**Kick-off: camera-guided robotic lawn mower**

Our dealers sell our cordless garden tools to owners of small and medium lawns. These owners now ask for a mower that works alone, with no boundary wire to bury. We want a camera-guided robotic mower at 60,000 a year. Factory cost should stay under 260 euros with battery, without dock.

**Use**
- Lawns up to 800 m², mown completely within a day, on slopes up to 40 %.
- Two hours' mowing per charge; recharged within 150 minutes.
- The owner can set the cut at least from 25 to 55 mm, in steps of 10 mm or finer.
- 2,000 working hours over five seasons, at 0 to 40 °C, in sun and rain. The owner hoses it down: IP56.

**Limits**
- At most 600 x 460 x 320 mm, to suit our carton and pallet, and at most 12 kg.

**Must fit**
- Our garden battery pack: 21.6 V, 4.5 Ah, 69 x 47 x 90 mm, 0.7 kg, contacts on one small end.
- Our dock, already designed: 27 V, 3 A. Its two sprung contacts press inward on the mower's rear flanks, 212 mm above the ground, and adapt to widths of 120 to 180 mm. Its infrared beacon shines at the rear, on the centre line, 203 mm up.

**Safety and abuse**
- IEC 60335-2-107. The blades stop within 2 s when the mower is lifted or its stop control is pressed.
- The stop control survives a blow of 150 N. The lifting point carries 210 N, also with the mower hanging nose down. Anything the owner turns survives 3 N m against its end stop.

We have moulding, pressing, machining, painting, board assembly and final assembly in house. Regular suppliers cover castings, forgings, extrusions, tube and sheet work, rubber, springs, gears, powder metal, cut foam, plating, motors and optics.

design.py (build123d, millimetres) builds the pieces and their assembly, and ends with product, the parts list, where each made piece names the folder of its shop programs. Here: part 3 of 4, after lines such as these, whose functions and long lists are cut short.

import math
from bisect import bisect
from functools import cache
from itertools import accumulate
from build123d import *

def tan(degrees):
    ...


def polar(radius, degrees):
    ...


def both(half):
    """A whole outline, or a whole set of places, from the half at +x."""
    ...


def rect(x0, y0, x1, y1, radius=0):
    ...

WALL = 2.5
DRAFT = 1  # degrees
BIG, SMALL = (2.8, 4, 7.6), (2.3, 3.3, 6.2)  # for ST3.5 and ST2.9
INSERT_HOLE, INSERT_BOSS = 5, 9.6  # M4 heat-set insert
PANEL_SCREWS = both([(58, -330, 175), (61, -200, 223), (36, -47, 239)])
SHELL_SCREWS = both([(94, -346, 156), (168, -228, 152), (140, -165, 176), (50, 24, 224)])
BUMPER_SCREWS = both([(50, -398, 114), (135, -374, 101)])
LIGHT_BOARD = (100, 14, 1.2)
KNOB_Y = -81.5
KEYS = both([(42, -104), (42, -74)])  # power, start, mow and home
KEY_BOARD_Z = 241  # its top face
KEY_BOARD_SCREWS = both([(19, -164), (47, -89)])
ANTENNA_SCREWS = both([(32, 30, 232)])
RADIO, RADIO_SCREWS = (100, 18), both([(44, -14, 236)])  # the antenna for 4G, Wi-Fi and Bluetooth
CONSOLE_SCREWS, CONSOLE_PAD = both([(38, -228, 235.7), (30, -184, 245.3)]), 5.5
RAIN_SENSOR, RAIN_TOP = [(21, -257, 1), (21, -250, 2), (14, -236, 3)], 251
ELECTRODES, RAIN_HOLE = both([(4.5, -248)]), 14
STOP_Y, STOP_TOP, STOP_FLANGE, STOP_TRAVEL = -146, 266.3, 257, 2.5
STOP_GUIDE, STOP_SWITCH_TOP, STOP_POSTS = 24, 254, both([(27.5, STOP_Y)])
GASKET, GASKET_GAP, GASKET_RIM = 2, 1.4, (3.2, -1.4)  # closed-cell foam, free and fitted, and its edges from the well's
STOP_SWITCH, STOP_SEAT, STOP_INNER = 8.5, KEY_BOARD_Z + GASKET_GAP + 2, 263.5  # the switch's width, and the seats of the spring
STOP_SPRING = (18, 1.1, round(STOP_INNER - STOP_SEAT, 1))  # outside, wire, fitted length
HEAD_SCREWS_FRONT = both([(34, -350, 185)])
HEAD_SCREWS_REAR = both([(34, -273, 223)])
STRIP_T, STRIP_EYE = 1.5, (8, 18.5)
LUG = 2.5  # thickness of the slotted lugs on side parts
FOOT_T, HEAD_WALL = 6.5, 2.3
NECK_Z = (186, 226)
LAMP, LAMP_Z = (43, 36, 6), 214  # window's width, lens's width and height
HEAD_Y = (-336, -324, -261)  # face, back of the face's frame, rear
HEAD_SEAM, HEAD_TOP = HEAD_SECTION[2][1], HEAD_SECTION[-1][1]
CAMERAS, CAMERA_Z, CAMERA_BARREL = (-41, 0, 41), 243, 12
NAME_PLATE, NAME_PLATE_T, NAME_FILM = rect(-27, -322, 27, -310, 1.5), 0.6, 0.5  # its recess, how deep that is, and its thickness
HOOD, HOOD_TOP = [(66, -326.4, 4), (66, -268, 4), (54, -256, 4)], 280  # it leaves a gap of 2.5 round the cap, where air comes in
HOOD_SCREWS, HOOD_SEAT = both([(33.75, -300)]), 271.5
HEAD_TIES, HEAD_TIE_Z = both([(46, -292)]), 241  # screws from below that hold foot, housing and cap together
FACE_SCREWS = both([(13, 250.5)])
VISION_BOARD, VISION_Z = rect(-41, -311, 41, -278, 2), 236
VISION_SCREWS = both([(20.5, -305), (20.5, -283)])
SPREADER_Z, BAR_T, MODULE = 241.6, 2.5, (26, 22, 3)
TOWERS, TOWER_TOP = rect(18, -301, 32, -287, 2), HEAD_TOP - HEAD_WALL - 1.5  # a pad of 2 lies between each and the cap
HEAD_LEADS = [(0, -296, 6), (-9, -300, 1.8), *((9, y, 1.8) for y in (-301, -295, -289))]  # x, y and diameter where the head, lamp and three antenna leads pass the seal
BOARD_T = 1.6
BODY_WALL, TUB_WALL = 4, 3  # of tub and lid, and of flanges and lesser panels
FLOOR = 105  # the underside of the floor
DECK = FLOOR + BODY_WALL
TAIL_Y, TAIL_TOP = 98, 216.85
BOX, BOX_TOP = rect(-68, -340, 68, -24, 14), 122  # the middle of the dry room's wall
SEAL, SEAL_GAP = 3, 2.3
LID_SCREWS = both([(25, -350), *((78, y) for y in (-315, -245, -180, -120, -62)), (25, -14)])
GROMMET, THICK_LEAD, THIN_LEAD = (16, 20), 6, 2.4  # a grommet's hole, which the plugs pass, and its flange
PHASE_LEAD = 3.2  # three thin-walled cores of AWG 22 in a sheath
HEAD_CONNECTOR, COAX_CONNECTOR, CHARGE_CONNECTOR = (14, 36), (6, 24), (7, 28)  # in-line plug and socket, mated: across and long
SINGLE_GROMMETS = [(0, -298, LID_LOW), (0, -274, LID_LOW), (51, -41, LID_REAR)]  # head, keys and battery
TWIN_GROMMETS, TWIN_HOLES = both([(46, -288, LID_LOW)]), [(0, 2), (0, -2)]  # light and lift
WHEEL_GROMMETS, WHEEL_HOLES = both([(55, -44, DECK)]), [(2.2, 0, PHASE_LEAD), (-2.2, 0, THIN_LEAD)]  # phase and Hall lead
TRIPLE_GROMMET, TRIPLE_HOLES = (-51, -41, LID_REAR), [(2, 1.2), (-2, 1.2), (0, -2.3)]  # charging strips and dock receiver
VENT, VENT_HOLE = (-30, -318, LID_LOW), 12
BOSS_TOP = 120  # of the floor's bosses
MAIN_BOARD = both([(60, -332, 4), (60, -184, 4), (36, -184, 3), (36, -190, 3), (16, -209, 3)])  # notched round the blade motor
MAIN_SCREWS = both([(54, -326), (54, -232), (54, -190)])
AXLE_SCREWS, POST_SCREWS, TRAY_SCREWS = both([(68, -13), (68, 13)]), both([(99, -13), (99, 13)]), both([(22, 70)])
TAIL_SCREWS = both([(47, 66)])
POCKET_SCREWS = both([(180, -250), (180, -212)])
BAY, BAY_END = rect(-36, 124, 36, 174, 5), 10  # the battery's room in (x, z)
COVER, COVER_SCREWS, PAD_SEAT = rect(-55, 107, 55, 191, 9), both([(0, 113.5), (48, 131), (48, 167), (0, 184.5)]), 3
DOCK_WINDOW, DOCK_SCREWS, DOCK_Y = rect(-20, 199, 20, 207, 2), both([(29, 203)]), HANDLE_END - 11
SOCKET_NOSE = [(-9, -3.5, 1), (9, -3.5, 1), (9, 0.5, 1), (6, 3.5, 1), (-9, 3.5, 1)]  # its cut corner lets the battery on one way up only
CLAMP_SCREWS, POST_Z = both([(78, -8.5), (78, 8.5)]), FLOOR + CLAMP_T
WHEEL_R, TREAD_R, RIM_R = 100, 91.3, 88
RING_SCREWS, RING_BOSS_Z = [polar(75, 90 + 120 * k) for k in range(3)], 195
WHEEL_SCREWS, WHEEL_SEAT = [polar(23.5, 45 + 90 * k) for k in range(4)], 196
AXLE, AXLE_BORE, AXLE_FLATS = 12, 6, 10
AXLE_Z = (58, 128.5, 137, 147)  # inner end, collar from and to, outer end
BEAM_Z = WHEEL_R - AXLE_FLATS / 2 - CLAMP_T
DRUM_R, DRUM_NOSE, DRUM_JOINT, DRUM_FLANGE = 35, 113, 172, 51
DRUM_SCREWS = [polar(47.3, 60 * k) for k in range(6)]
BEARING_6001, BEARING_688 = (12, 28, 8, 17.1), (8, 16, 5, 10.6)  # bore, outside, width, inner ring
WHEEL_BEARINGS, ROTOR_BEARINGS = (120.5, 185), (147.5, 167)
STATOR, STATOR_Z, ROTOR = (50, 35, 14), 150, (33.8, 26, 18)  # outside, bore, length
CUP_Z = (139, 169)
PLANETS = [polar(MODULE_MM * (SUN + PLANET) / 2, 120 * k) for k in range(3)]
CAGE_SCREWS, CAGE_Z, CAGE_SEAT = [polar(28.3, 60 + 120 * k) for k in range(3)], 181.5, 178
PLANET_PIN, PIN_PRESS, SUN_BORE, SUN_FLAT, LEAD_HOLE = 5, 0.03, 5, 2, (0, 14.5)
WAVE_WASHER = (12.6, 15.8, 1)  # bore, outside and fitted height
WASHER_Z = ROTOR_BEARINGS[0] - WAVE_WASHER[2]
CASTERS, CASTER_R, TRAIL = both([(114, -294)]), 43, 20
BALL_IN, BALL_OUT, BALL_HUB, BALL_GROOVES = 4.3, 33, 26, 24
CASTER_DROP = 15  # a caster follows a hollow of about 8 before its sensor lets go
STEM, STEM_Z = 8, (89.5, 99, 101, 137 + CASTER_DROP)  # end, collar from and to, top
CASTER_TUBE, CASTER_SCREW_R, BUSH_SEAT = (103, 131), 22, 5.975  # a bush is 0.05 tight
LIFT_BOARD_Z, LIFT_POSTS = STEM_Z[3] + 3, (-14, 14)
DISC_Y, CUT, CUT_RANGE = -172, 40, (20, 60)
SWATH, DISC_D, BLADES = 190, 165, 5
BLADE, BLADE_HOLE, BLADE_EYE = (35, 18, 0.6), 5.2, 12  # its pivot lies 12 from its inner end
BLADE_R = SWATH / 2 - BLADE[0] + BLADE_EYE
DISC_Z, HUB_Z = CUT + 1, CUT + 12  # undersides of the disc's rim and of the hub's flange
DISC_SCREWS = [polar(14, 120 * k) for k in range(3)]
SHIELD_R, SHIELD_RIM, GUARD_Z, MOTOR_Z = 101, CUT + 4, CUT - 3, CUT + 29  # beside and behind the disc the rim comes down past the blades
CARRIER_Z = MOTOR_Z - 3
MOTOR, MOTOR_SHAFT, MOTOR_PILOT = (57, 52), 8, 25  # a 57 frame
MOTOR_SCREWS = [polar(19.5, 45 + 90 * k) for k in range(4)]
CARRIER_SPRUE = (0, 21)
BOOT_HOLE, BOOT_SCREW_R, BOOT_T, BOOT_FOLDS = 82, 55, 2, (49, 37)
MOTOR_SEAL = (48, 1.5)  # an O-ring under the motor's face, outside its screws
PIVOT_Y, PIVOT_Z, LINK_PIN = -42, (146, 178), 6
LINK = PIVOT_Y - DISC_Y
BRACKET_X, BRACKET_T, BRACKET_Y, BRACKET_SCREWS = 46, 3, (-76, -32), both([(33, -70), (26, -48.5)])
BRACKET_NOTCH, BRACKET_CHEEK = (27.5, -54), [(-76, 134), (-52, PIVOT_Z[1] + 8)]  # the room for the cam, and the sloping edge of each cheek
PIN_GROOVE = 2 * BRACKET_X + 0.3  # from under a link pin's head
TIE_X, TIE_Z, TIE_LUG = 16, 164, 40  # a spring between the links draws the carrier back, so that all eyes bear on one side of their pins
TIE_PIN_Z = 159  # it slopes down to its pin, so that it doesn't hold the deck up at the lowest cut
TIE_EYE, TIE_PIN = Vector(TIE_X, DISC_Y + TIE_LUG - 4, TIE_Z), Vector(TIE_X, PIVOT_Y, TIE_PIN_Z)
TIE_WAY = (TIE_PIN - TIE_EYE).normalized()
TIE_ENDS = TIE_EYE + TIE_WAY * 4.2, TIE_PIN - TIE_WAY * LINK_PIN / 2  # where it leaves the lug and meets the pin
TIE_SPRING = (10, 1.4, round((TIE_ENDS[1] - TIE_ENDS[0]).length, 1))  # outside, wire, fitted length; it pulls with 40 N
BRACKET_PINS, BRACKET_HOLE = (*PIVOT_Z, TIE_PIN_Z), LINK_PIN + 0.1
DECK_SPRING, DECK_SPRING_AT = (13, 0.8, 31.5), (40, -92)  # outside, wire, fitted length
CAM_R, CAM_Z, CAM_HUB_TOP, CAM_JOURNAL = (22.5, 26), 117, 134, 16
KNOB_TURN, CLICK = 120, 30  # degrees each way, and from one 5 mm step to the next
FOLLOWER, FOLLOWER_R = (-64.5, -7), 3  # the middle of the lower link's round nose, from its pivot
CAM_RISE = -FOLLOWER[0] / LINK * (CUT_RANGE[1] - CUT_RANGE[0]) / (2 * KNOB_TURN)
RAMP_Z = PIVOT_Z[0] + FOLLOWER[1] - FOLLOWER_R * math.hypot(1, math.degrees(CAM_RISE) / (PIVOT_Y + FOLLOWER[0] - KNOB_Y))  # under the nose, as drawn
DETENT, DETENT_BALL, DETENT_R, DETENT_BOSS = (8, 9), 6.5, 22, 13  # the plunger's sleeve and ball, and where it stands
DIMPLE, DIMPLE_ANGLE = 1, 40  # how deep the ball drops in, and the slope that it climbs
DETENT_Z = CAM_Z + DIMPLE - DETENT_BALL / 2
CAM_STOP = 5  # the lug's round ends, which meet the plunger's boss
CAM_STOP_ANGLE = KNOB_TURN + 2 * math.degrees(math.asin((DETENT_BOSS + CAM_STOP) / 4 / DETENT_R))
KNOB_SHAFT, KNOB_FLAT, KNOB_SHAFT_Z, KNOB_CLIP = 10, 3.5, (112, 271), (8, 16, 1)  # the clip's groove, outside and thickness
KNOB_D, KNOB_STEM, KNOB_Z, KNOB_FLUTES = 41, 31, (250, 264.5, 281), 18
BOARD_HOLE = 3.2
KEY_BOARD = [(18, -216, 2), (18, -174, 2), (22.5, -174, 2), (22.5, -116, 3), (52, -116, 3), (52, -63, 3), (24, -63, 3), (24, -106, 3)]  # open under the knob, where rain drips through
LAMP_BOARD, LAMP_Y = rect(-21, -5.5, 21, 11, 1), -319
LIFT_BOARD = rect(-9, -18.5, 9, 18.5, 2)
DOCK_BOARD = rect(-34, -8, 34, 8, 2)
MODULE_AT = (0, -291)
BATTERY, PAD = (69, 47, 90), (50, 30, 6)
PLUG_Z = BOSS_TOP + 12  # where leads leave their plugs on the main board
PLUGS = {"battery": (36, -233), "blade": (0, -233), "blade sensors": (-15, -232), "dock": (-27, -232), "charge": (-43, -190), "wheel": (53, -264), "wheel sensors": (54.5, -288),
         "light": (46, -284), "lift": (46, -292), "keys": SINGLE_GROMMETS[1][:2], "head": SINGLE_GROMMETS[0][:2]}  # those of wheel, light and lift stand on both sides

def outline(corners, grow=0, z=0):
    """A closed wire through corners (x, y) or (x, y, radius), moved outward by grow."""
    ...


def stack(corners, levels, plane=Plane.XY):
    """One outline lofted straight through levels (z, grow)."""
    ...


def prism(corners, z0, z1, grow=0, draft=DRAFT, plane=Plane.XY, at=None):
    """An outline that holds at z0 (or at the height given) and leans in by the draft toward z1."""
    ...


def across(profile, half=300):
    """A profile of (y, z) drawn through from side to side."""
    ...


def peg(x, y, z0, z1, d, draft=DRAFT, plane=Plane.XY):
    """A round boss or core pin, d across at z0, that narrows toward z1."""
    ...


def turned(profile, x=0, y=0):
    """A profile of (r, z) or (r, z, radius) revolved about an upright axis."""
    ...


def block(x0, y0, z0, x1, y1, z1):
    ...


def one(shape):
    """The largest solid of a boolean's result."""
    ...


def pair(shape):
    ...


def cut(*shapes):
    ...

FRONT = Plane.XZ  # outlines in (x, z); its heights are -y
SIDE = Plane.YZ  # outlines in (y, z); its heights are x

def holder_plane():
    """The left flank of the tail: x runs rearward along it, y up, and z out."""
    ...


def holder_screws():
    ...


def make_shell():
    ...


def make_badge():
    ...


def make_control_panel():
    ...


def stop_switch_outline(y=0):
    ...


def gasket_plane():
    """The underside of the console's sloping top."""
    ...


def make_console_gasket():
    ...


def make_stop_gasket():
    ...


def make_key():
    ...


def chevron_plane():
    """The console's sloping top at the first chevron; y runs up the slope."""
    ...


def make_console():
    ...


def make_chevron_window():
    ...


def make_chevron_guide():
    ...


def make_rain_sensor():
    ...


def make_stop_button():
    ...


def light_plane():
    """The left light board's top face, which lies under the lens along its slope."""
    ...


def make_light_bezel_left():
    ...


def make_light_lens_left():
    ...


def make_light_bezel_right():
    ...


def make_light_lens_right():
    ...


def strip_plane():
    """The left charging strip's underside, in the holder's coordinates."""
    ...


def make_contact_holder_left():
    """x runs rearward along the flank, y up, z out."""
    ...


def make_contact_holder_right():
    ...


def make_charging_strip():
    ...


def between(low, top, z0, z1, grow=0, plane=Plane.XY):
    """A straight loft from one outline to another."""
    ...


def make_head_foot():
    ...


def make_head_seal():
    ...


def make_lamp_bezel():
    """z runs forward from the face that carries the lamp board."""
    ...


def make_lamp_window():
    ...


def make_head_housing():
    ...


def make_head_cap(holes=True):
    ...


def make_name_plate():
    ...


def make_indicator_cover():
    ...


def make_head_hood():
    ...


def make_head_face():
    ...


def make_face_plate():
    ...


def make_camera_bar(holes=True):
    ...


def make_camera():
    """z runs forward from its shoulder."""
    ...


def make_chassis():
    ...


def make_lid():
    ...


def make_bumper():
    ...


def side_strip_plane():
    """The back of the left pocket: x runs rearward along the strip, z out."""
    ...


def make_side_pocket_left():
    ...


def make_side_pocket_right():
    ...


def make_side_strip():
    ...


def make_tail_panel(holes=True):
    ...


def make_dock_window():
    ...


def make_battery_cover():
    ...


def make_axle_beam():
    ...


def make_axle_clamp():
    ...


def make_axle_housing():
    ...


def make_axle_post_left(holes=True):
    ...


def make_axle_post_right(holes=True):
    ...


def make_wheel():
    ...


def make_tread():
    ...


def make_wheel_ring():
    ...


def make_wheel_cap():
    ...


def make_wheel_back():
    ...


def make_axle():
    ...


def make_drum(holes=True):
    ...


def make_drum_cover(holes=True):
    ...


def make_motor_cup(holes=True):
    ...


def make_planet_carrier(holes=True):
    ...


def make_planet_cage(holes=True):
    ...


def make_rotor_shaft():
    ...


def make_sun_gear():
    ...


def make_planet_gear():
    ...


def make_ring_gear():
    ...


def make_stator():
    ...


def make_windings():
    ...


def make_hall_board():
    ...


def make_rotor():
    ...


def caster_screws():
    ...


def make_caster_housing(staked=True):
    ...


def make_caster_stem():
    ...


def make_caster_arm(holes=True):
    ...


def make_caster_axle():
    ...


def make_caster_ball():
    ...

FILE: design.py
# ---------------------------------------------------------------- cutting deck and height setting; about their own axes, at their true heights
def boot_screws():
    return [(x, DISC_Y + y) for x, y in (polar(BOOT_SCREW_R, 60 * k) for k in range(6))]


def cam_place(radius, degrees):
    x, y = polar(radius, degrees)
    return x, KNOB_Y + y


def flatted(z0, z1, d, flat, draft=0):
    """A round bar with one flat, toward +y."""
    return one(peg(0, 0, z0, z1, d, draft).split(Plane((0, flat, z0), z_dir=(0, 1, tan(draft) * math.copysign(1, z1 - z0))), Keep.BOTTOM))


def carrier_pins():
    return [peg(0, z, 25, 36, LINK_PIN + 0.15, 0, SIDE) for z in PIVOT_Z]


def tie_eye(end):
    return peg(TIE_EYE.Y - DISC_Y, TIE_Z, TIE_X - 2, end, 3, 0, SIDE)


def make_motor_carrier(holes=True):
    top = PIVOT_Z[1] + 8
    with BuildPart() as carrier:
        add(turned([(MOTOR_PILOT / 2 + 0.05, CARRIER_Z), (32, CARRIER_Z, 1), (33.1, top), (30.1, top), (29, MOTOR_Z), (MOTOR_PILOT / 2 + 0.05, MOTOR_Z)]))
        add(pair(between(rect(31, -7, 34.8, 7), rect(31, -6.5, 34.4, 6.5), top, PIVOT_Z[0] - 8)))  # pads for the link pins
        add(between(rect(TIE_X - 1.6, 27.8, TIE_X + 1.6, TIE_LUG + 0.25), rect(TIE_X - 1.3, 27.8, TIE_X + 1.3, TIE_LUG - 0.05), top, TIE_Z - 5))  # the tie spring hooks into this lug
        cut(prism([(-6, top + 1), (-5, MOTOR_Z + MOTOR[1] + 2, 4), (5, MOTOR_Z + MOTOR[1] + 2, 4), (6, top + 1)], 25, 36, draft=0, plane=FRONT))  # the motor's lead leaves here
        cut(*(peg(x, y, CARRIER_Z, MOTOR_Z, 4.5, 0) for x, y in MOTOR_SCREWS))
        cut(turned(rect(MOTOR_SEAL[0] / 2 - 0.25, MOTOR_Z - 1.15, MOTOR_SEAL[0] / 2 + 1.75, MOTOR_Z + 1)))
        if holes:
            cut(*(p for pin in carrier_pins() for p in pair(pin)), tie_eye(TIE_X + 2))
    return carrier.part


def link_pins():
    return [peg(y, 0, 30, BRACKET_X + 1, LINK_PIN + 0.15, 0, SIDE) for y in (0, -LINK)]

def make_lift_link(holes=True):
    """The origin is the rear pivot."""
    outer, eye = BRACKET_X - BRACKET_T - 0.3, 6.5
    plan = both([(33, 4.4), (33, -eye), (38.3, -12), (38.3, 12 - LINK), (35.2, eye - LINK), (35.2, -LINK - eye), (BRACKET_X, -LINK - eye), (BRACKET_X, eye - LINK), (outer, 12 - LINK), (outer, 7.6)])
    seat, (nose, drop) = (DECK_SPRING_AT[0], DECK_SPRING_AT[1] - PIVOT_Y), FOLLOWER
    with BuildPart() as link:
        add(stack(plan, [(-5.5, -0.1), (0, 0), (5.5, -0.1)]))
        add(across(rect(-LINK - eye - 0.1, -6, 9, 6, 4)), mode=Mode.INTERSECT)
        add(stack(both([(40, nose - 14), (40, nose - 9.6), (2.2, nose - 9.6), (2.2, nose - 4.4), (3.6, nose - 3), (3.6, nose + 3.6, 2.5)]), [(-3, -0.1), (0, 0), (5.5, -0.1)]))  # rests on the cam, and lifts off it over a bump
        add(turned([(0, -2), (FOLLOWER_R + 0.1, -2), (FOLLOWER_R, drop - FOLLOWER_R, FOLLOWER_R - 0.05), (0, drop - FOLLOWER_R)], 0, nose))
        add([peg(*seat, 0, -5.5, DECK_SPRING[0] + 1), peg(*seat, -5.5, -7.5, DECK_SPRING[0] - 2.6, 10)])
        cut(peg(*seat, -7.6, -1.5, 6.6, 2), peg(0, nose, 5.6, -3, 2.8), *(peg(x, y, 5.6, -5.6, 3.6) for x, y in both([(38.6, -7), (40.2, 7.4 - LINK)])))  # cores
        if holes:
            cut(*(p for pin in link_pins() for p in pair(pin)))
    return link.part


def make_link_pin():
    """The origin is the underside of its head; the shank points to -z."""
    r, groove = LINK_PIN / 2 - 0.02, -PIN_GROOVE
    with BuildPart() as pin:
        add(turned([(0, groove - 3.2), (r - 0.5, groove - 3.2), (r, groove - 2.7), (r, groove - 0.75), (2.5, groove - 0.75), (2.5, groove), (r, groove), (r, 0), (4.5, 0), (4.5, 1.5), (4, 2), (0, 2)]))
    return pin.part


def make_lift_bracket():
    inner, top = BRACKET_X - BRACKET_T, PIVOT_Z[1] + 8
    with BuildPart() as bracket:
        section = both([(BRACKET_X, BOSS_TOP, 2 * BRACKET_T), (BRACKET_X, top), (inner, top), (inner, BOSS_TOP + BRACKET_T, BRACKET_T)])
        add(prism(section, -BRACKET_Y[1], -BRACKET_Y[0], draft=0, plane=FRONT))
        cut(across([*BRACKET_CHEEK, (BRACKET_Y[0], top)]), block(-BRACKET_NOTCH[0], BRACKET_Y[0], BOSS_TOP, *BRACKET_NOTCH, top))
        cut(*(peg(PIVOT_Y, z, -50, 50, BRACKET_HOLE, 0, SIDE) for z in BRACKET_PINS), *(peg(x, y, BOSS_TOP, BOSS_TOP + BRACKET_T, BIG[1], 0) for x, y in BRACKET_SCREWS))
    return bracket.part


def make_height_cam():
    base, (inner, outer) = CAM_Z + 3, CAM_R
    sections = []
    for turn in range(-KNOB_TURN - 12, KNOB_TURN + 13, 12):
        z = RAMP_Z - turn * CAM_RISE
        lean = (z - base + 1) * tan(0.6)
        foot = math.copysign(2 * lean, turn) * (abs(turn) > KNOB_TURN)  # the ramp's ends lean too
        sections.append(Rot(0, 0, turn - 90) * Wire.make_polygon([(inner - lean, foot, base - 1), (outer + lean, foot, base - 1), (outer, 0, z), (inner, 0, z)]))
    with BuildPart() as cam:
        add(turned([(0, DECK + 0.4), (CAM_JOURNAL / 2 - 0.05, DECK + 0.4), (CAM_JOURNAL / 2, CAM_Z), (outer + 0.8, CAM_Z), (outer + 0.7, base), (8.7, base), (8.5, CAM_HUB_TOP), (0, CAM_HUB_TOP)]))
        x, y = polar(DETENT_R, CAM_STOP_ANGLE)
        add([Solid.make_loft(sections), prism(rect(x - 1.5, -y, x + 1.5, y), CAM_Z, DECK + 1), *(peg(x, end, CAM_Z, DECK + 1, CAM_STOP) for end in (y, -y))])
        cut(flatted(KNOB_SHAFT_Z[0], CAM_HUB_TOP, KNOB_SHAFT - 0.08, KNOB_FLAT, -0.55))
        apex = DETENT_Z + DETENT_BALL / 2 / math.cos(math.radians(DIMPLE_ANGLE))
        dimple = [(0, CAM_Z - 0.1), *(((apex - z) / tan(DIMPLE_ANGLE), z) for z in (CAM_Z - 0.1, CAM_Z + DIMPLE + 0.3)), (0, CAM_Z + DIMPLE + 0.3)]
        cut(*(turned(dimple, *polar(DETENT_R, turn)) for turn in range(-KNOB_TURN, KNOB_TURN + 1, CLICK)))
    return cam.part


def make_knob_shaft():
    low, top = KNOB_SHAFT_Z
    with BuildPart() as shaft:
        add(peg(0, 0, low, top, KNOB_SHAFT, 0))
        chamfer(shaft.edges().filter_by(GeomType.CIRCLE), 0.5)
        cut(block(-6, KNOB_FLAT, low, 6, 6, CAM_HUB_TOP + 0.3), block(-6, KNOB_FLAT, KNOB_Z[0] - 1, 6, 6, top), turned(rect(KNOB_CLIP[0] / 2, CAM_HUB_TOP, 6, CAM_HUB_TOP + KNOB_CLIP[2] + 0.05)))
        cut(peg(0, 0, top, top - 9, 4, 0), turned([(0, top - 8), (1.65, top - 8), (1.65, top - 12), (0, top - 13)]))
    return shaft.part


def make_height_knob():
    (low, neck, top), r, stem = KNOB_Z, KNOB_D / 2, KNOB_STEM / 2
    with BuildPart() as knob:
        add(turned([(0, low), (stem - 0.3, low), (stem, neck), (r - 1.5, neck), (r, neck + 2), (r - 0.2, top - 4), (r - 2.6, top - 0.8), (16.6, top - 0.8), (16.6, top - 2.4), (15.7, top - 2.4), (15.5, neck + 2.5), (stem - 2.5, neck + 2.5),
                    (stem - 2.8, low + 2.5), (8.3, low + 2.5), (8, KNOB_SHAFT_Z[1] + 3), (0, KNOB_SHAFT_Z[1] + 3)]))
        rib = prism(rect(7, -0.8, stem - 2, 0.8), neck + 1.5, low + 2, draft=-0.6)
        add([rib.rotate(Axis.Z, 30 + 60 * k) for k in range(6)])
        flute = prism(rect(r - 1.3, -1.1, r + 3, 1.1, 0.7), neck + 2, top, draft=-DRAFT)
        cut(*(flute.rotate(Axis.Z, 360 * k / KNOB_FLUTES) for k in range(KNOB_FLUTES)))
        cut(flatted(KNOB_SHAFT_Z[1], low, KNOB_SHAFT + 0.04, KNOB_FLAT + 0.02, -0.5), peg(0, 0, low, top, 4.4, 0))
    return knob.part


def make_knob_cap():
    top = KNOB_Z[2]
    with BuildPart() as cap:  # self-adhesive: it is peeled off to reach the knob's screw
        add(turned([(0, top - 2.4), (16.5, top - 2.4), (16.5, top - 0.6), (15.8, top), (0, top)]))
        for turn in range(-KNOB_TURN, KNOB_TURN + 1, CLICK):  # the scale: a long tick each 10 mm, a short one between
            cut(block(13 if turn % (2 * CLICK) else 10, -0.5, top - 0.4, 15.2, 0.5, top + 1).rotate(Axis.Z, 90 + turn))
    return cap.part


def boot_profile():
    """The bellows' outside from the carrier up to the floor, and its inside."""
    low, top = CARRIER_Z - BOOT_T, FLOOR - BOOT_T
    folds = [(BOOT_FOLDS[k % 2], low + 1 + (top - low - 4) * k / 5, 1.5 - k % 2) for k in range(1, 6)]
    return [(25, low), (49.2, low), (49.6, low + 1), *((r + 1, z, bend) for r, z, bend in folds), (43, top), (60, top), (60, FLOOR), (41, FLOOR), (41, top),
            *((r - 1, z, 2 - bend) for r, z, bend in reversed(folds)), (46, low + BOOT_T), (25, low + BOOT_T)]


def make_boot():
    with BuildPart() as boot:  # 40 Shore A and 1 thick, so that the deck's weight draws it out; both flanges are screwed flat
        add(turned(boot_profile()))
        cut(*(peg(x, y - DISC_Y, FLOOR - 3, FLOOR, BIG[1], 0) for x, y in boot_screws()))
    return boot.part


def make_boot_ring():
    low = FLOOR - BOOT_T - WALL
    with BuildPart() as ring:  # a narrow bead inside the screws squeezes the flange by a fifth, and the deep rim keeps the ring flat between them
        add(turned([(50, low), (60.2, low), (60.3, low - 4), (62.4, low - 4), (62.6, FLOOR), (60.4, FLOOR), (60.3, low + WALL), (52.2, low + WALL), (51.8, low + WALL + 0.4), (50.4, low + WALL + 0.4), (50, low + WALL)]))
        cut(*(peg(x, y - DISC_Y, low, FLOOR, BIG[1], 0) for x, y in boot_screws()))
    return ring.part


def make_shield():
    seat, brim = CARRIER_Z - BOOT_T + 0.3, CUT + 16
    with BuildPart() as shield:  # squeezes the boot's lower flange by 0.3 against the carrier; its lip round the hub is the labyrinth
        add(turned([(11.1, CARRIER_Z), (24.6, CARRIER_Z), (24.7, seat), (48, seat), (SHIELD_R - 0.3, brim, 5), (SHIELD_R + 0.15, GUARD_Z), (SHIELD_R - WALL + 0.15, GUARD_Z), (SHIELD_R - WALL - 0.3, brim - 2.2, 3), (47.6, seat - WALL),
                    (27.4, seat - WALL), (27.2, HUB_Z + 2), (25.4, HUB_Z + 2), (25.2, CARRIER_Z - 4), (11, CARRIER_Z - 4)]))
        cut(across([(-110, GUARD_Z - 1), (-110, SHIELD_RIM), (-14, SHIELD_RIM), (2, GUARD_Z - 1)]))  # open ahead, where the grass comes in
        cut(*(peg(x, y, CARRIER_Z - 4, CARRIER_Z, 4.5, -DRAFT) for x, y in MOTOR_SCREWS))
        cut(peg(*CARRIER_SPRUE, CARRIER_Z, CARRIER_Z - 1, 5))  # room for the stub of the carrier's sprue
    return shield.part


def make_disc_hub(holes=True):
    with BuildPart() as hub:
        add(turned([(0, HUB_Z - 3), (7.4, HUB_Z - 3), (7.5, HUB_Z), (20, HUB_Z), (19.8, HUB_Z + 5), (8.2, HUB_Z + 5, 1), (8, HUB_Z + 13), (0, HUB_Z + 13)]))
        cut(flatted(HUB_Z + 1, HUB_Z + 13, MOTOR_SHAFT + 0.02, 3.01, -0.6), peg(0, 0, HUB_Z + 2, HUB_Z - 3, 4.3, -2))
        if holes:
            cut(*(peg(x, y, HUB_Z, HUB_Z + 5, 4, 0) for x, y in DISC_SCREWS))
    return hub.part


def blade_pivots():
    return [polar(BLADE_R, 360 * k / BLADES) for k in range(BLADES)]


def make_disc():
    r = DISC_D / 2
    with BuildPart() as disc:
        add(turned([(7.6, HUB_Z - 3), (23, HUB_Z - 3, 4), (46, DISC_Z, 8), (r, DISC_Z), (r - 0.2, DISC_Z + 5), (r - 2.4, DISC_Z + 5), (r - 2.6, DISC_Z + 3), (46.6, DISC_Z + 3, 6), (23.6, HUB_Z, 6), (7.6, HUB_Z)]))
        add([peg(x, y, DISC_Z + 9, DISC_Z + 2, INSERT_BOSS, -DRAFT) for x, y in blade_pivots()])
        cut(*(peg(x, y, DISC_Z, DISC_Z + 7, INSERT_HOLE, 0) for x, y in blade_pivots()), *(peg(x, y, HUB_Z - 4, HUB_Z + 1, 4.5, 0) for x, y in DISC_SCREWS))
    return disc.part


def blade_holes():
    return [(0, 0), (BLADE[0] - 2 * BLADE_EYE, 0)]  # it can be turned end for end


def make_blade():
    length, width, thick = BLADE
    land = 0.1
    bevel = (thick - land) / tan(15)
    with BuildPart() as blade:
        add(prism(both([(width / 2, 0), (width / 2, land), (width / 2 - bevel, thick)]), -BLADE_EYE, length - BLADE_EYE, draft=0, plane=SIDE))
        cut(*(peg(x, y, 0, thick, BLADE_HOLE, 0) for x, y in blade_holes()))
    return blade.part


def make_blade_screw():
    """The origin is the face of its shoulder; the shank points to -z. Its thread carries a locking patch."""
    with BuildPart() as screw:
        add(turned([(0, -6), (2, -6), (2, -0.7), (1.5, -0.7), (1.5, 0), (2.5, 0), (2.5, 1), (4.3, 1), (4.3, 2.2), (3.3, 3.4), (0, 3.4)]))
        with BuildSketch(Plane.XY.offset(3.4)):
            RegularPolygon(1.25, 6, major_radius=False)
        extrude(amount=-1.8, mode=Mode.SUBTRACT)
    return screw.part


def make_blade_motor():
    d, length = MOTOR
    top = MOTOR_Z + length
    with BuildPart() as motor:
        add(turned([(4.1, MOTOR_Z - 2), (MOTOR_PILOT / 2, MOTOR_Z - 2), (MOTOR_PILOT / 2, MOTOR_Z), (d / 2, MOTOR_Z, 1), (d / 2, top, 2), (0, top), (0, top - 3), (4.1, top - 3), (4.1, top - 11), (16.5, top - 11), (16.5, MOTOR_Z + 10), (4.1, MOTOR_Z + 10)]))
        cut(*(peg(x, y, MOTOR_Z, MOTOR_Z + 8, 4, 0) for x, y in MOTOR_SCREWS))
    return motor.part


def make_blade_rotor():
    top, end = MOTOR_Z + MOTOR[1], HUB_Z + 1
    with BuildPart() as rotor:
        add(turned([(2, end), (4, end), (4, MOTOR_Z + 10.2), (16, MOTOR_Z + 10.2), (16, top - 11.2), (4, top - 11.2), (4, top - 3.5), (0, top - 3.5), (0, end + 9), (2, end + 9)]))
        cut(block(-5, 3, end, 5, 5, end + 13))
    return rotor.part


# ---------------------------------------------------------------- circuit boards, bare
def board(corners, holes=(), thick=BOARD_T):
    with BuildPart() as bare:
        add(prism(corners, 0, thick, draft=0))
        for x, y in holes:
            cut(peg(x, y, 0, thick, BOARD_HOLE, 0))
    return bare.part


def make_main_board():
    return board(MAIN_BOARD, MAIN_SCREWS)


def make_key_board():
    return board(both(KEY_BOARD), KEY_BOARD_SCREWS)


def make_vision_board():
    return board(VISION_BOARD, VISION_SCREWS)


def make_lamp_board():
    return board(LAMP_BOARD)


def make_light_board():
    length, width, thick = LIGHT_BOARD
    return board(rect(-length / 2, -width / 2, length / 2, width / 2, 1), thick=thick)


def make_lift_board():
    return board(LIFT_BOARD, [(0, y) for y in LIFT_POSTS])


def make_dock_board():
    return board(DOCK_BOARD, [(x, 0) for x, _ in DOCK_SCREWS])


# ---------------------------------------------------------------- standard parts
def ring(bore, outside, z0, z1, inner=0, outer=0):
    """inner and outer: the radii of its edges."""
    with BuildPart() as part:
        add(turned([(bore / 2, z0, inner), (outside / 2, z0, outer), (outside / 2, z1, outer), (bore / 2, z1, inner)]))
    return part.part


def slab(length, width, z0, z1, radius=0):
    with BuildPart() as part:
        add(prism(rect(-length / 2, -width / 2, length / 2, width / 2, radius), z0, z1, draft=0))
    return part.part


def make_tapping_screw(d, length):
    r, head, high = d / 2, 0.945 * d, 0.83 * d
    with BuildPart() as screw:
        add(turned([(0, -length), (0.2 * r, -length), (r, 0.8 * d - length), (r, 0), (head, 0), (head, 0.58 * high), (0.67 * head, high), (0, high)]))
        with Locations((0, 0, high)):
            Box(d, 0.22 * d, d, mode=Mode.SUBTRACT)
            Box(0.22 * d, d, d, mode=Mode.SUBTRACT)
    return screw.part


def socket_screw(d, length, head, key):
    top = head[-1][1]
    with BuildPart() as screw:
        add(turned([(0, -length), (0.38 * d, -length), (d / 2, 0.12 * d - length), (d / 2, 0), *head, (0, top)]))
        with BuildSketch(Plane.XY.offset(top)):
            RegularPolygon(key / 2, 6, major_radius=False)
        extrude(amount=-0.55 * top, mode=Mode.SUBTRACT)
    return screw.part


def make_button_screw(length):  # ISO 7380 M4
    return socket_screw(4, length, [(3.8, 0), (3.8, 0.35), (3.4, 0.95), (2.6, 1.7), (1.55, 2.2)], 2.5)


def make_cap_screw(d, length):  # ISO 4762 M3 and M4
    r = 0.75 * d + 0.5
    return socket_screw(d, length, [(r, 0), (r, 0.9 * d), (0.9 * r, d)], d / 2 + 1)


def make_insert():
    return ring(4, INSERT_HOLE, -6, 0)


def make_bearing_inner(size):
    return ring(size[0], size[3], 0, size[2], inner=0.4)


def make_bearing_outer(size):
    return ring(size[3], size[1], 0, size[2], outer=0.4)


def make_shaft_seal(d, dust_lip=False):
    """22 across and 7 wide; the air side lies on z = 0."""
    r = d / 2
    lip = [(r + 1.1, 1.4), (r, 0.4), (r, 0.1)] * dust_lip
    with BuildPart() as seal:
        add(turned([(10.6, 0), (11, 0.7), (11, 6.3), (10.6, 7), (9.7, 7), (9.6, 2), (r + 2.1, 2), (r + 1.8, 3), (r + 2.8, 4.6), (r + 2.1, 6.6), (r + 1.6, 6.6), (r, 5), (r + 1.4, 2), *lip, (r + 1.5, 0)]))
    return seal.part


def make_bush(length):
    """8 x 12, with a flange of 16 x 2 that stands on z = 0."""
    with BuildPart() as bush:
        add(turned([(4.01, 1.6), (4.4, 2), (8, 2), (8, 0), (6, 0), (6, 2.4 - length), (5.6, 2 - length), (4.01, 2 - length)]))
    return bush.part


def make_clip(groove, outside, thick):  # DIN 6799
    r = groove / 2
    with BuildPart() as clip:
        add(ring(groove, outside, 0, thick))
        cut(prism([(0, -0.85 * r), (0.55 * r, -0.85 * r), (outside / 2, -r - 0.9), (outside / 2, r + 0.9), (0.55 * r, 0.85 * r), (0, 0.85 * r)], 0, thick, draft=0))
    return clip.part


def make_dowel(d, length):
    with BuildPart() as dowel:
        add(peg(0, 0, 0, length, d, 0))
        chamfer(dowel.edges().filter_by(GeomType.CIRCLE), d / 10)
    return dowel.part


def make_disc_part(d, thick):
    with BuildPart() as part:
        add(peg(0, 0, 0, thick, d, 0))
    return part.part


def make_o_ring(bore, cord):
    with BuildPart() as seal:
        Torus((bore + cord) / 2, cord / 2)
    return seal.part


def make_cord_seal(corners, grow, d):
    path = outline(corners, grow)
    with BuildPart() as seal:
        with BuildSketch(Plane(path @ 0, z_dir=path % 0)):
            Circle(d / 2)
        sweep(path=path)
    return seal.part


def make_grommet(holes):
    """The wall lies under z = 0. It is slit to each hole (x, y, d), and grips a lead of that diameter."""
    hole, flange = (size / 2 for size in GROMMET)
    with BuildPart() as grommet:
        add(turned([(0, 2), (flange, 2, 0.8), (flange, 0), (hole, 0), (hole, -TUB_WALL), (hole + 0.6, -TUB_WALL), (hole - 0.6, -TUB_WALL - 2), (0, -TUB_WALL - 2)]))
        cut(*(peg(x, y, -TUB_WALL - 2, 2, d, 0) for x, y, d in holes))
    return grommet.part


def make_connector(size, lead):
    """An in-line plug latched in its socket, about the middle of its length; the lead is drawn running through."""
    r, end = size[0] / 2, size[1] / 2
    half = [(r, 0.3), (r, 0.3 * end), (0.85 * r, 0.35 * end), (0.85 * r, 0.7 * end), (lead / 2 + 0.8, end), (lead / 2, end)]
    with BuildPart() as connector:
        add(turned([(r - 0.4, 0), *half, *((x, -z) for x, z in reversed(half))]))
    return connector.part


def make_potting():
    with BuildPart() as potting:  # poured round both leads in the axle's mouth
        add(peg(0, 0, AXLE_Z[0], AXLE_Z[0] + 20, AXLE_BORE - 0.04, 0))
        cut(*(peg(x, 0, AXLE_Z[0], AXLE_Z[0] + 20, d, 0) for x, d in ((THIN_LEAD / 2, PHASE_LEAD), (-PHASE_LEAD / 2, THIN_LEAD))), block(-1, -0.6, AXLE_Z[0], 1, 0.6, AXLE_Z[0] + 20))
    return potting.part


def make_detent_body():
    r, low, bore = DETENT[0] / 2, -DETENT[1], DETENT_BALL / 2 + 0.05
    with BuildPart() as body:
        add(turned([(0, low), (r - 0.4, low), (r, low + 0.5), (r, 0), (bore - 0.3, 0), (bore, -0.6), (bore, low + 0.6), (0, low + 0.6)]))
    return body.part


def make_detent_ball():
    with BuildPart() as ball:
        Sphere(DETENT_BALL / 2)
    return ball.part


def make_spring(size):
    outside, wire, length = size
    return ring(outside - 2 * wire, outside, 0, length)


def make_stop_switch():
    with BuildPart() as switch:
        add(prism(stop_switch_outline(), 0, STOP_SWITCH, draft=0))
        cut(block(-2.05, -2.05, 2, 2.05, 2.05, 9))
    return switch.part


def make_stop_plunger():
    return slab(4, 4, 5, STOP_SWITCH_TOP - KEY_BOARD_Z)


def make_battery():
    """z runs from its contacts to its back."""
    width, high, length = BATTERY
    with BuildPart() as battery:
        add(slab(width, high, 0, length, 6))
        fillet(battery.faces().sort_by(Axis.Z)[-1].edges(), 2)
        cut(prism(SOCKET_NOSE, 0, 7.5, 0.2, 0), *(block(-15, way * 4, length - 10, 15, way * 19, length) for way in (1, -1)))  # finger and thumb pull it out by the web
    return battery.part


def make_battery_socket():
    """z runs into the battery from the end of its bay."""
    with BuildPart() as socket:
        add([slab(22, 10, -WALL, 0, 1), slab(28, 15, -WALL - 2, -WALL, 2), slab(20, 9, -WALL - 7, -WALL - 2, 1), prism(SOCKET_NOSE, 0, 7, draft=0)])
    return socket.part


def make_antenna():
    """Its ground plate lies under z = 0."""
    with BuildPart() as antenna:
        add([slab(74, 40, -BOARD_T, 0, 3), slab(35, 35, 0, 6, 2), slab(30, 30, -5, -BOARD_T, 1)])
        cut(*(peg(x, 0, -2, 0, BIG[1], 0) for x, *_ in ANTENNA_SCREWS))
    return antenna.part


def make_radio_antenna():
    """Its board lies under z = 0."""
    with BuildPart() as antenna:
        add(slab(*RADIO, -BOARD_T, 0, 2))
        cut(*(peg(x, 0, -2, 0, BIG[1], 0) for x, *_ in RADIO_SCREWS))
    return antenna.part


# ---------------------------------------------------------------- the assembly
UP, DOWN, LEFT, RIGHT, AHEAD, BEHIND = (0, 0, 1), (0, 0, -1), (1, 0, 0), (-1, 0, 0), (0, -1, 0), (0, 1, 0)


def facing(x, y, z, way):
    """A place whose z points that way; its y is upright where it can be."""
    return Plane((x, y, z), Vector(UP).cross(Vector(way)) if not way[2] else LEFT, way).location


def mirrored(place):
    """The place, on the right side, of a piece that is mirrored about its own YZ."""
    plane, flip = Plane(place), lambda v: Vector(-v.X, v.Y, v.Z)
    return Plane(flip(plane.origin), -flip(plane.x_dir), flip(plane.z_dir)).location


def copies(name, count=1, batch=0):
    return [f"{name}-{batch * count + k + 1}" for k in range(count)]


def put(names, way=UP, travel=30):
    return {"put": [names] if isinstance(names, str) else names, "from": list(way), "travel": travel}


def group(name, first, *steps):
    return {"group": name, "steps": [{"put": [first]}, *steps]}


def lead(d, *points, side=1, finish="black rubber"):
    """A cable through points (x, y, z, way) of the frame, or (x, y, z, way, body); side -1 mirrors it to the right."""
    return {"d": d, "finish": finish, "through": [[body[0] if body else "frame", [side * x, y, z], [side * way[0], way[1], way[2]]] for x, y, z, way, *body in points]}


def wheel_lead(plug, hole, side):
    """From the stator through the hollow axle, over the beam and through the floor to the main board."""
    (gx, gy, _), (x, y), (dx, _, d), bend = WHEEL_GROMMETS[0], PLUGS[plug], hole, 7.5
    shift = math.copysign(PHASE_LEAD + THIN_LEAD - d, dx) / 2
    slot, gx, lane, aside = (AXLE_Z[1] + AXLE_Z[2]) / 2 + 1, gx + dx, 143 - 2 * shift, side * shift
    return lead(d, (STATOR_Z - 4, aside, WHEEL_R + 19, (-2, 0, -1)), (slot + bend, aside, WHEEL_R + LEAD_HOLE[1], RIGHT), (slot, aside, WHEEL_R + 7.2, DOWN), (slot - bend, aside, WHEEL_R, RIGHT), (AXLE_Z[0], aside, WHEEL_R, RIGHT),
                (32 - aside, -10, WHEEL_R, (-0.7, -0.7, 0)), (27 - aside, -30, 95, (0.25, -1, -0.45)), (gx - 13, gy + 2, 87 + shift, (1, -0.3, 0)), (gx, gy, FLOOR - 4, UP), (gx, gy, DECK + 4, UP), (gx, gy - 14, DECK + 18, AHEAD),
                (gx, -170, lane, AHEAD), (x + shift, y + 12, lane, AHEAD), (x, y, PLUG_Z, DOWN), side=side)


def tail_lead(d, plug, side, offset, *start):
    """From the tail down through the lid and along the dry room's side to the main board. It keeps to the side until it is past the links."""
    (gx, gy, gz), (x, y), (dx, dy) = SINGLE_GROMMETS[2], PLUGS[plug], offset
    gx, lane, past = side * gx + dx, side * 55 + dx, DISC_Y - 13
    bend = (x + dx, y + 20, 154 + dy, (0, -1, -0.2)) if y + 20 < past else ((lane + x) / 2, past - 14, 152 + dy, (-side, 0, -0.5))
    return lead(d, *start, (gx, gy + dy, gz + 3, DOWN), (gx, gy + dy, gz - 5, DOWN), (lane, gy + dy - 5, gz - 20, (0, -0.5, -1)), (lane, gy - 30, 154 + dy, AHEAD), (lane, past, 156 + dy, AHEAD), bend, (x + dx, y, PLUG_Z, DOWN))


if __name__ == "__main__":
    hubs = [facing(0, 0, WHEEL_R, way) for way in (LEFT, RIGHT)]
    swivels = [Pos(x, y, 0) for x, y in CASTERS]
    caster_mounts = [swivels[0], swivels[1] * Rot(0, 0, 180)]
    ball_sides = [swivel * facing(0, TRAIL, CASTER_R, way) for swivel in swivels for way in (LEFT, RIGHT)]
    deck, dial, over = Pos(0, DISC_Y, 0), Pos(0, KNOB_Y, 0), Rot(180, 0, 0)
    pivots = [*(facing(BRACKET_X, y, z, LEFT) for y in (PIVOT_Y, DISC_Y) for z in PIVOT_Z), facing(BRACKET_X, PIVOT_Y, TIE_PIN_Z, LEFT)]
    head_link, coax_links = facing(-58, -280, 180, BEHIND), [facing(34, -284, z, AHEAD) for z in (187, 194, 201)]  # where the in-line connectors hang in their leads
    charge_links = [facing(10, 34, 196, RIGHT), facing(-14, 34, 186, LEFT)]
    blade_places = [deck * Rot(0, 0, 360 * k / BLADES) * Pos(BLADE_R, 0, 0) for k in range(BLADES)]
    holder, light, side = holder_plane().location, light_plane().location, side_strip_plane().location
    strip = holder * strip_plane().location
    bay_z, cover_y, head_front = (BAY[0][1] + BAY[2][1]) / 2, TAIL_Y + TUB_WALL, HEAD_Y[1] + 3
    screw, short_screw, long_screw, axle_screw = (make_tapping_screw(3.5, length) for length in (13, 9.5, 25, 32))
    board_screw, vision_screw = make_tapping_screw(2.9, 8), make_tapping_screw(2.9, 16)
    m4x8, m4x12, m4x40, m3x8, m3x16 = make_button_screw(8), make_button_screw(12), make_cap_screw(4, 40), make_cap_screw(3, 8), make_cap_screw(3, 16)
    insert, short_bush, long_bush = make_insert(), make_bush(8), make_bush(12)
    single_grommet, twin_grommet, wheel_grommet = make_grommet([(0, 0, THICK_LEAD)]), make_grommet([(*at, THIN_LEAD) for at in TWIN_HOLES]), make_grommet(WHEEL_HOLES)
    coax_connector, charge_connector = make_connector(COAX_CONNECTOR, HEAD_LEADS[2][2]), make_connector(CHARGE_CONNECTOR, THIN_LEAD)
    cap_pad, axle_clamp, m4x18, wave_washer = slab(12, 12, 0, 2), make_axle_clamp(), make_cap_screw(4, 18), ring(*WAVE_WASHER[:2], 0, WAVE_WASHER[2])
    pin_clip, stem_clip, ball_clip = make_clip(5, 11, 0.7), make_clip(6, 12, 0.7), make_clip(7, 14, 0.9)
    big_inner, big_outer, small_inner, small_outer = (make(size) for size in (BEARING_6001, BEARING_688) for make in (make_bearing_inner, make_bearing_outer))
    key, side_strip, charging_strip, light_board, electrode = make_key(), make_side_strip(), make_charging_strip(), make_light_board(), make_dowel(3, 10)
    camera, lens_window = make_camera(), make_disc_part(12, 0.9)
    wheel, tread, wheel_ring, wheel_cap, wheel_back = make_wheel(), make_tread(), make_wheel_ring(), make_wheel_cap(), make_wheel_back()
    axle, drum, drum_cover, motor_cup, planet_carrier, planet_cage = make_axle(), make_drum(), make_drum_cover(), make_motor_cup(), make_planet_carrier(), make_planet_cage()
    rotor_shaft, sun_gear, planet_gear, ring_gear, planet_pin = make_rotor_shaft(), make_sun_gear(), make_planet_gear(), make_ring_gear(), make_dowel(PLANET_PIN, 14)
    stator, windings, hall_board, rotor = make_stator(), make_windings(), make_hall_board(), make_rotor()
    o_ring, wheel_seal, potting = make_o_ring(82, 1.5), make_shaft_seal(AXLE, dust_lip=True), make_potting()
    caster_housing, caster_stem, caster_arm, caster_axle, caster_ball = make_caster_housing(), make_caster_stem(), make_caster_arm(), make_caster_axle(), make_caster_ball()
    magnet, lift_board, lift_link, link_pin, blade, blade_screw = make_disc_part(6, 2), make_lift_board(), make_lift_link(), make_link_pin(), make_blade(), make_blade_screw()

    assembly = Compound(children=[
        Pos() * make_chassis(),  # Chassis-1
        Pos() * make_lid(),  # Lid-1
        Pos(0, 0, BOX_TOP + SEAL_GAP / 2) * make_cord_seal(BOX, 0, SEAL),  # Lid seal-1
        *[Pos(x, y, BOX_TOP + SEAL_GAP + TUB_WALL) * screw for x, y in LID_SCREWS],  # Lid screw
        *[Pos(at) * single_grommet for at in SINGLE_GROMMETS],  # Single grommet
        *[Pos(at) * twin_grommet for at in TWIN_GROMMETS],  # Twin grommet
        *[Pos(x, y, z) * Rot(0, 0, 180 * (x < 0)) * wheel_grommet for x, y, z in WHEEL_GROMMETS],  # Wheel grommet
        Pos(TRIPLE_GROMMET) * make_grommet([(*at, THIN_LEAD) for at in TRIPLE_HOLES]),  # Triple grommet-1
        head_link * make_connector(HEAD_CONNECTOR, THICK_LEAD),  # Head connector-1
        *[link * coax_connector for link in coax_links],  # Coax connector
        *[link * charge_connector for link in charge_links],  # Charge connector
        Pos(VENT) * make_disc_part(19, 0.4),  # Vent-1
        Pos(0, 0, BOSS_TOP) * make_main_board(),  # Main board-1
        *[Pos(x, y, BOSS_TOP + BOARD_T) * board_screw for x, y in MAIN_SCREWS],  # Main board screw
        Pos() * make_side_pocket_left(),  # Left side pocket-1
        Pos() * make_side_pocket_right(),  # Right side pocket-1
        *[place * side_strip for place in (side, mirrored(side) * Rot(0, 0, 180))],  # Side strip
        *[Pos(x, y, BOSS_TOP + LUG) * screw for x, y in POCKET_SCREWS + TAIL_SCREWS],  # Lug screw

        Pos() * make_tail_panel(),  # Tail panel-1

        Pos() * make_dock_window(),  # Dock window-1
        facing(0, DOCK_Y - BOARD_T, DOCK_SCREWS[0][1], BEHIND) * make_dock_board(),  # Dock board-1
        *[facing(x, DOCK_Y - BOARD_T, z, AHEAD) * board_screw for x, z in DOCK_SCREWS],  # Dock board screw
        facing(0, BAY_END, bay_z, BEHIND) * make_battery_socket(),  # Battery socket-1
        facing(0, BAY_END, bay_z, BEHIND) * make_battery(),  # Battery-1
        facing(0, cover_y + PAD_SEAT, bay_z, AHEAD) * slab(*PAD[:2], 0, PAD[2], 3),  # Battery pad-1
        facing(0, cover_y + 0.95, 0, AHEAD) * make_cord_seal(BAY, 3.3, 2.5),  # Cover seal-1
        Pos() * make_battery_cover(),  # Battery cover-1
        *[facing(x, cover_y + WALL, z, BEHIND) * screw for x, z in COVER_SCREWS],  # Cover screw

        Pos() * make_shell(),  # Shell-1
        *[facing(x, y, z - WALL, DOWN) * screw for x, y, z in SHELL_SCREWS],  # Shell screw
        Pos() * make_badge(),  # Badge-1
        Pos() * make_bumper(),  # Bumper-1
        *[facing(x, y, z - LUG, DOWN) * short_screw for x, y, z in BUMPER_SCREWS + holder_screws()],  # Trim screw
        Pos() * make_light_bezel_left(),  # Left light bezel-1
        Pos() * make_light_bezel_right(),  # Right light bezel-1
        Pos() * make_light_lens_left(),  # Left light lens-1
        Pos() * make_light_lens_right(),  # Right light lens-1
        *[place * Pos(0, 0, -LIGHT_BOARD[2]) * light_board for place in (light, mirrored(light) * Rot(0, 0, 180))],  # Light board
        holder * make_contact_holder_left(),  # Left contact holder-1
        mirrored(holder) * make_contact_holder_right(),  # Right contact holder-1
        *[place * charging_strip for place in (strip, mirrored(strip) * Pos(0, 0, STRIP_T) * Rot(0, 180, 0))],  # Charging strip
        Pos(0, *ANTENNA_SCREWS[0][1:]) * make_antenna(),  # Antenna-1
        Pos(0, *RADIO_SCREWS[0][1:]) * make_radio_antenna(),  # Radio antenna-1
        *[facing(x, y, z - BOARD_T, DOWN) * short_screw for x, y, z in ANTENNA_SCREWS + RADIO_SCREWS],  # Antenna screw

        Pos() * make_control_panel(),  # Control panel-1
        *[facing(x, y, z - WALL, DOWN) * short_screw for x, y, z in PANEL_SCREWS],  # Panel screw
        *[Pos(at) * insert for at in HEAD_SCREWS_FRONT + HEAD_SCREWS_REAR],  # Panel insert
        *[Pos(x, y, KEY_BOARD_Z) * key for x, y in KEYS],  # Key
        Pos(0, 0, KEY_BOARD_Z - BOARD_T) * make_key_board(),  # Key board-1
        *[facing(x, y, KEY_BOARD_Z - BOARD_T, DOWN) * board_screw for x, y in KEY_BOARD_SCREWS],  # Key board screw
        Pos() * make_console(),  # Console-1
        *[facing(x, y, z - CONSOLE_PAD, DOWN) * screw for x, y, z in CONSOLE_SCREWS],  # Console screw
        chevron_plane().location * make_chevron_window(),  # Chevron window-1
        chevron_plane().location * make_chevron_guide(),  # Chevron guide-1
        Pos() * make_rain_sensor(),  # Rain sensor-1
        *[Pos(x, y, RAIN_TOP - 8) * electrode for x, y in ELECTRODES],  # Rain electrode
        Pos() * make_stop_button(),  # Stop button-1
        Pos(0, STOP_Y, STOP_SEAT) * make_spring(STOP_SPRING),  # Stop spring-1
        Pos(0, STOP_Y, KEY_BOARD_Z) * make_stop_gasket(),  # Stop gasket-1
        gasket_plane().location * Pos(0, 0, -GASKET) * make_console_gasket(),  # Console gasket-1
        Pos(0, STOP_Y, KEY_BOARD_Z) * make_stop_switch(),  # Stop switch-1
        Pos(0, STOP_Y, KEY_BOARD_Z) * make_stop_plunger(),  # Stop plunger-1

        Pos() * make_head_foot(),  # Head foot-1
        Pos() * make_head_seal(),  # Head seal-1
        Pos() * make_head_housing(),  # Head housing-1
        Pos() * make_head_cap(),  # Head cap-1
        Pos(0, 0, HOOD_TOP - NAME_PLATE_T) * make_name_plate(),  # Name plate-1
        Pos() * make_indicator_cover(),  # Indicator cover-1
        Pos() * make_head_face(),  # Head face-1
        Pos() * make_face_plate(),  # Face plate-1
        *[facing(x, HEAD_Y[0] + 2, CAMERA_Z, AHEAD) * lens_window for x in CAMERAS],  # Lens window
        Pos() * make_camera_bar(),  # Camera bar-1
        *[facing(x, head_front, CAMERA_Z, AHEAD) * camera for x in CAMERAS],  # Camera
        *[facing(x, head_front - 0.22, z, BEHIND) * board_screw for x, z in FACE_SCREWS],  # Face screw
        Pos(0, 0, VISION_Z) * make_vision_board(),  # Vision board-1
        Pos(*MODULE_AT, VISION_Z + BOARD_T) * slab(*MODULE[:2], 0, MODULE[2]),  # Compute module-1
        Pos(*MODULE_AT, VISION_Z + BOARD_T + MODULE[2]) * slab(20, 20, 0, 1.2),  # Thermal pad-1
        *[Pos(way * (TOWERS[0][0] + TOWERS[2][0]) / 2, (TOWERS[0][1] + TOWERS[2][1]) / 2, TOWER_TOP) * cap_pad for way in (1, -1)],  # Cap pad
        *[Pos(x, y, SPREADER_Z + BAR_T) * vision_screw for x, y in VISION_SCREWS],  # Vision screw
        facing(0, LAMP_Y, LAMP_Z, AHEAD) * make_lamp_bezel(),  # Lamp bezel-1
        facing(0, LAMP_Y, LAMP_Z, AHEAD) * make_lamp_window(),  # Lamp window-1
        facing(0, LAMP_Y + BOARD_T, LAMP_Z, AHEAD) * make_lamp_board(),  # Lamp board-1
        *[facing(x, y, NECK_Z[1] - HEAD_WALL, DOWN) * long_screw for x, y in HEAD_TIES],  # Head tie
        *[Pos(x, y, z + 2) * m4x8 for x, y, z in HEAD_SCREWS_FRONT],  # Front head screw
        *[Pos(x, y, HEAD_TOP - 6) * m4x40 for x, y, _ in HEAD_SCREWS_REAR],  # Rear head screw
        Pos() * make_head_hood(),  # Head hood-1
        *[Pos(x, y, HOOD_SEAT + WALL) * short_screw for x, y in HOOD_SCREWS],  # Hood screw

        Pos() * make_axle_housing(),  # Axle housing-1
        Pos() * make_axle_post_left(),  # Left axle post-1
        Pos() * make_axle_post_right(),  # Right axle post-1
        *[facing(x, y, BEAM_Z - TUB_WALL, DOWN) * axle_screw for x, y in AXLE_SCREWS + POST_SCREWS],  # Axle screw
        *[facing(x, y, FLOOR - TUB_WALL, DOWN) * screw for x, y in TRAY_SCREWS],  # Housing screw
        Pos(0, 0, BEAM_Z) * make_axle_beam(),  # Axle beam-1
        *[Pos(0, 0, FLOOR) * Rot(0, 0, turn) * axle_clamp for turn in (0, 180)],  # Axle clamp
        *[facing(x, y, BEAM_Z, DOWN) * m4x18 for x, y in CLAMP_SCREWS],  # Clamp screw
        *[hub * axle for hub in hubs],  # Axle
        *[hub * potting for hub in hubs],  # Axle potting
        *[hub * motor_cup for hub in hubs],  # Motor cup
        *[hub * stator for hub in hubs],  # Stator
        *[hub * end * windings for hub in hubs for end in (Pos(0, 0, STATOR_Z) * over, Pos(0, 0, STATOR_Z + STATOR[2]))],  # Windings
        *[hub * hall_board for hub in hubs],  # Motor sensors
        *[hub * rotor for hub in hubs],  # Rotor
        *[hub * rotor_shaft for hub in hubs],  # Rotor shaft
        *[hub * Pos(0, 0, z) * small_inner for hub in hubs for z in ROTOR_BEARINGS],  # Rotor bearing inner
        *[hub * Pos(0, 0, z) * small_outer for hub in hubs for z in ROTOR_BEARINGS],  # Rotor bearing outer
        *[hub * Pos(0, 0, WASHER_Z) * wave_washer for hub in hubs],  # Wave washer
        *[hub * planet_carrier for hub in hubs],  # Planet carrier
        *[hub * Pos(x, y, CUP_Z[1] + 0.6) * planet_pin for hub in hubs for x, y in PLANETS],  # Planet pin
        *[hub * sun_gear for hub in hubs],  # Sun gear
        *[hub * Pos(x, y, 0) * Rot(0, 0, 120 * k) * planet_gear for hub in hubs for k, (x, y) in enumerate(PLANETS)],  # Planet gear
        *[hub * planet_cage for hub in hubs],  # Planet cage
        *[hub * Pos(x, y, CAGE_SEAT) * m3x16 for hub in hubs for x, y in CAGE_SCREWS],  # Cage screw
        *[hub * Pos(0, 0, z) * big_inner for hub in hubs for z in WHEEL_BEARINGS],  # Wheel bearing inner
        *[hub * Pos(0, 0, z) * big_outer for hub in hubs for z in WHEEL_BEARINGS],  # Wheel bearing outer
        *[hub * drum for hub in hubs],  # Drum
        *[hub * Pos(0, 0, DRUM_NOSE) * wheel_seal for hub in hubs],  # Wheel seal
        *[hub * Pos(0, 0, DRUM_JOINT - 0.575) * o_ring for hub in hubs],  # Drum seal
        *[hub * ring_gear for hub in hubs],  # Ring gear
        *[hub * drum_cover for hub in hubs],  # Drum cover
        *[hub * Pos(x, y, DRUM_JOINT + 3) * m3x8 for hub in hubs for x, y in DRUM_SCREWS],  # Drum screw
        *[hub * wheel for hub in hubs],  # Wheel
        *[hub * tread for hub in hubs],  # Tread
        *[hub * Pos(x, y, WHEEL_SEAT + 3) * m4x8 for hub in hubs for x, y in WHEEL_SCREWS],  # Wheel screw
        *[hub * wheel_ring for hub in hubs],  # Wheel ring
        *[hub * wheel_back for hub in hubs],  # Wheel back
        *[hub * Pos(x, y, RING_BOSS_Z - 1.6) * over * board_screw for hub in hubs for x, y in RING_SCREWS],  # Ring screw
        *[hub * wheel_cap for hub in hubs],  # Wheel cap

        *[mount * caster_housing for mount in caster_mounts],  # Caster housing
        *[Pos(x, y, BOSS_TOP + 3) * screw for x, y in caster_screws()],  # Caster screw
        *[swivel * end * short_bush for swivel in swivels for end in (Pos(0, 0, CASTER_TUBE[0]) * over, Pos(0, 0, CASTER_TUBE[1]))],  # Stem bush
        *[swivel * caster_stem for swivel in swivels],  # Caster stem
        *[swivel * Pos(0, 0, CASTER_TUBE[1] + 2 + CASTER_DROP) * stem_clip for swivel in swivels],  # Stem clip
        *[swivel * Pos(0, 0, STEM_Z[3]) * magnet for swivel in swivels],  # Lift magnet
        *[swivel * caster_arm for swivel in swivels],  # Caster arm
        *[place * caster_axle for place in ball_sides[::2]],  # Caster axle
        *[place * caster_ball for place in ball_sides],  # Caster ball
        *[place * Pos(0, 0, BALL_IN + 2) * over * long_bush for place in ball_sides],  # Ball bush
        *[place * Pos(0, 0, BALL_HUB + 0.3) * ball_clip for place in ball_sides],  # Ball clip
        *[mount * Pos(0, 0, LIFT_BOARD_Z) * lift_board for mount in caster_mounts],  # Lift board
        *[swivel * Pos(0, y, LIFT_BOARD_Z + BOARD_T) * board_screw for swivel in swivels for y in LIFT_POSTS],  # Lift board screw

        Pos() * make_lift_bracket(),  # Lift bracket-1
        *[Pos(x, y, BOSS_TOP + BRACKET_T) * screw for x, y in BRACKET_SCREWS],  # Bracket screw
        *[Pos(0, PIVOT_Y, z) * lift_link for z in PIVOT_Z],  # Lift link
        *[pivot * link_pin for pivot in pivots],  # Link pin
        *[pivot * Pos(0, 0, -PIN_GROOVE - 0.72) * Rot(0, 0, -90) * pin_clip for pivot in pivots],  # Pin clip
        Pos(*DECK_SPRING_AT, DECK) * make_spring(DECK_SPRING),  # Deck spring-1
        facing(*TIE_ENDS[0], tuple(TIE_WAY)) * make_spring(TIE_SPRING),  # Tie spring-1
        deck * make_motor_carrier(),  # Motor carrier-1
        deck * Pos(0, 0, MOTOR_Z - 0.575) * make_o_ring(*MOTOR_SEAL),  # Motor seal-1
        deck * make_blade_motor(),  # Blade motor-1
        deck * make_blade_rotor(),  # Blade rotor-1
        deck * make_boot(),  # Boot-1
        deck * make_boot_ring(),  # Boot ring-1
        *[facing(x, y, FLOOR - BOOT_T - WALL, DOWN) * screw for x, y in boot_screws()],  # Boot screw
        deck * make_shield(),  # Shield-1
        *[deck * facing(x, y, CARRIER_Z - 4, DOWN) * m4x12 for x, y in MOTOR_SCREWS],  # Motor screw
        deck * make_disc_hub(),  # Disc hub-1
        deck * facing(0, 0, HUB_Z - 3, DOWN) * m4x12,  # Hub screw-1
        deck * make_disc(),  # Disc-1
        *[deck * facing(x, y, HUB_Z - 3, DOWN) * m4x8 for x, y in DISC_SCREWS],  # Disc screw
        *[place * Pos(0, 0, DISC_Z) * over * insert for place in blade_places],  # Disc insert
        *[place * Pos(0, 0, CUT) * blade for place in blade_places],  # Blade
        *[place * Pos(0, 0, DISC_Z) * over * blade_screw for place in blade_places],  # Blade screw
        dial * make_height_cam(),  # Height cam-1
        Pos(*cam_place(DETENT_R, 0), CAM_Z - 0.4) * make_detent_body(),  # Detent body-1
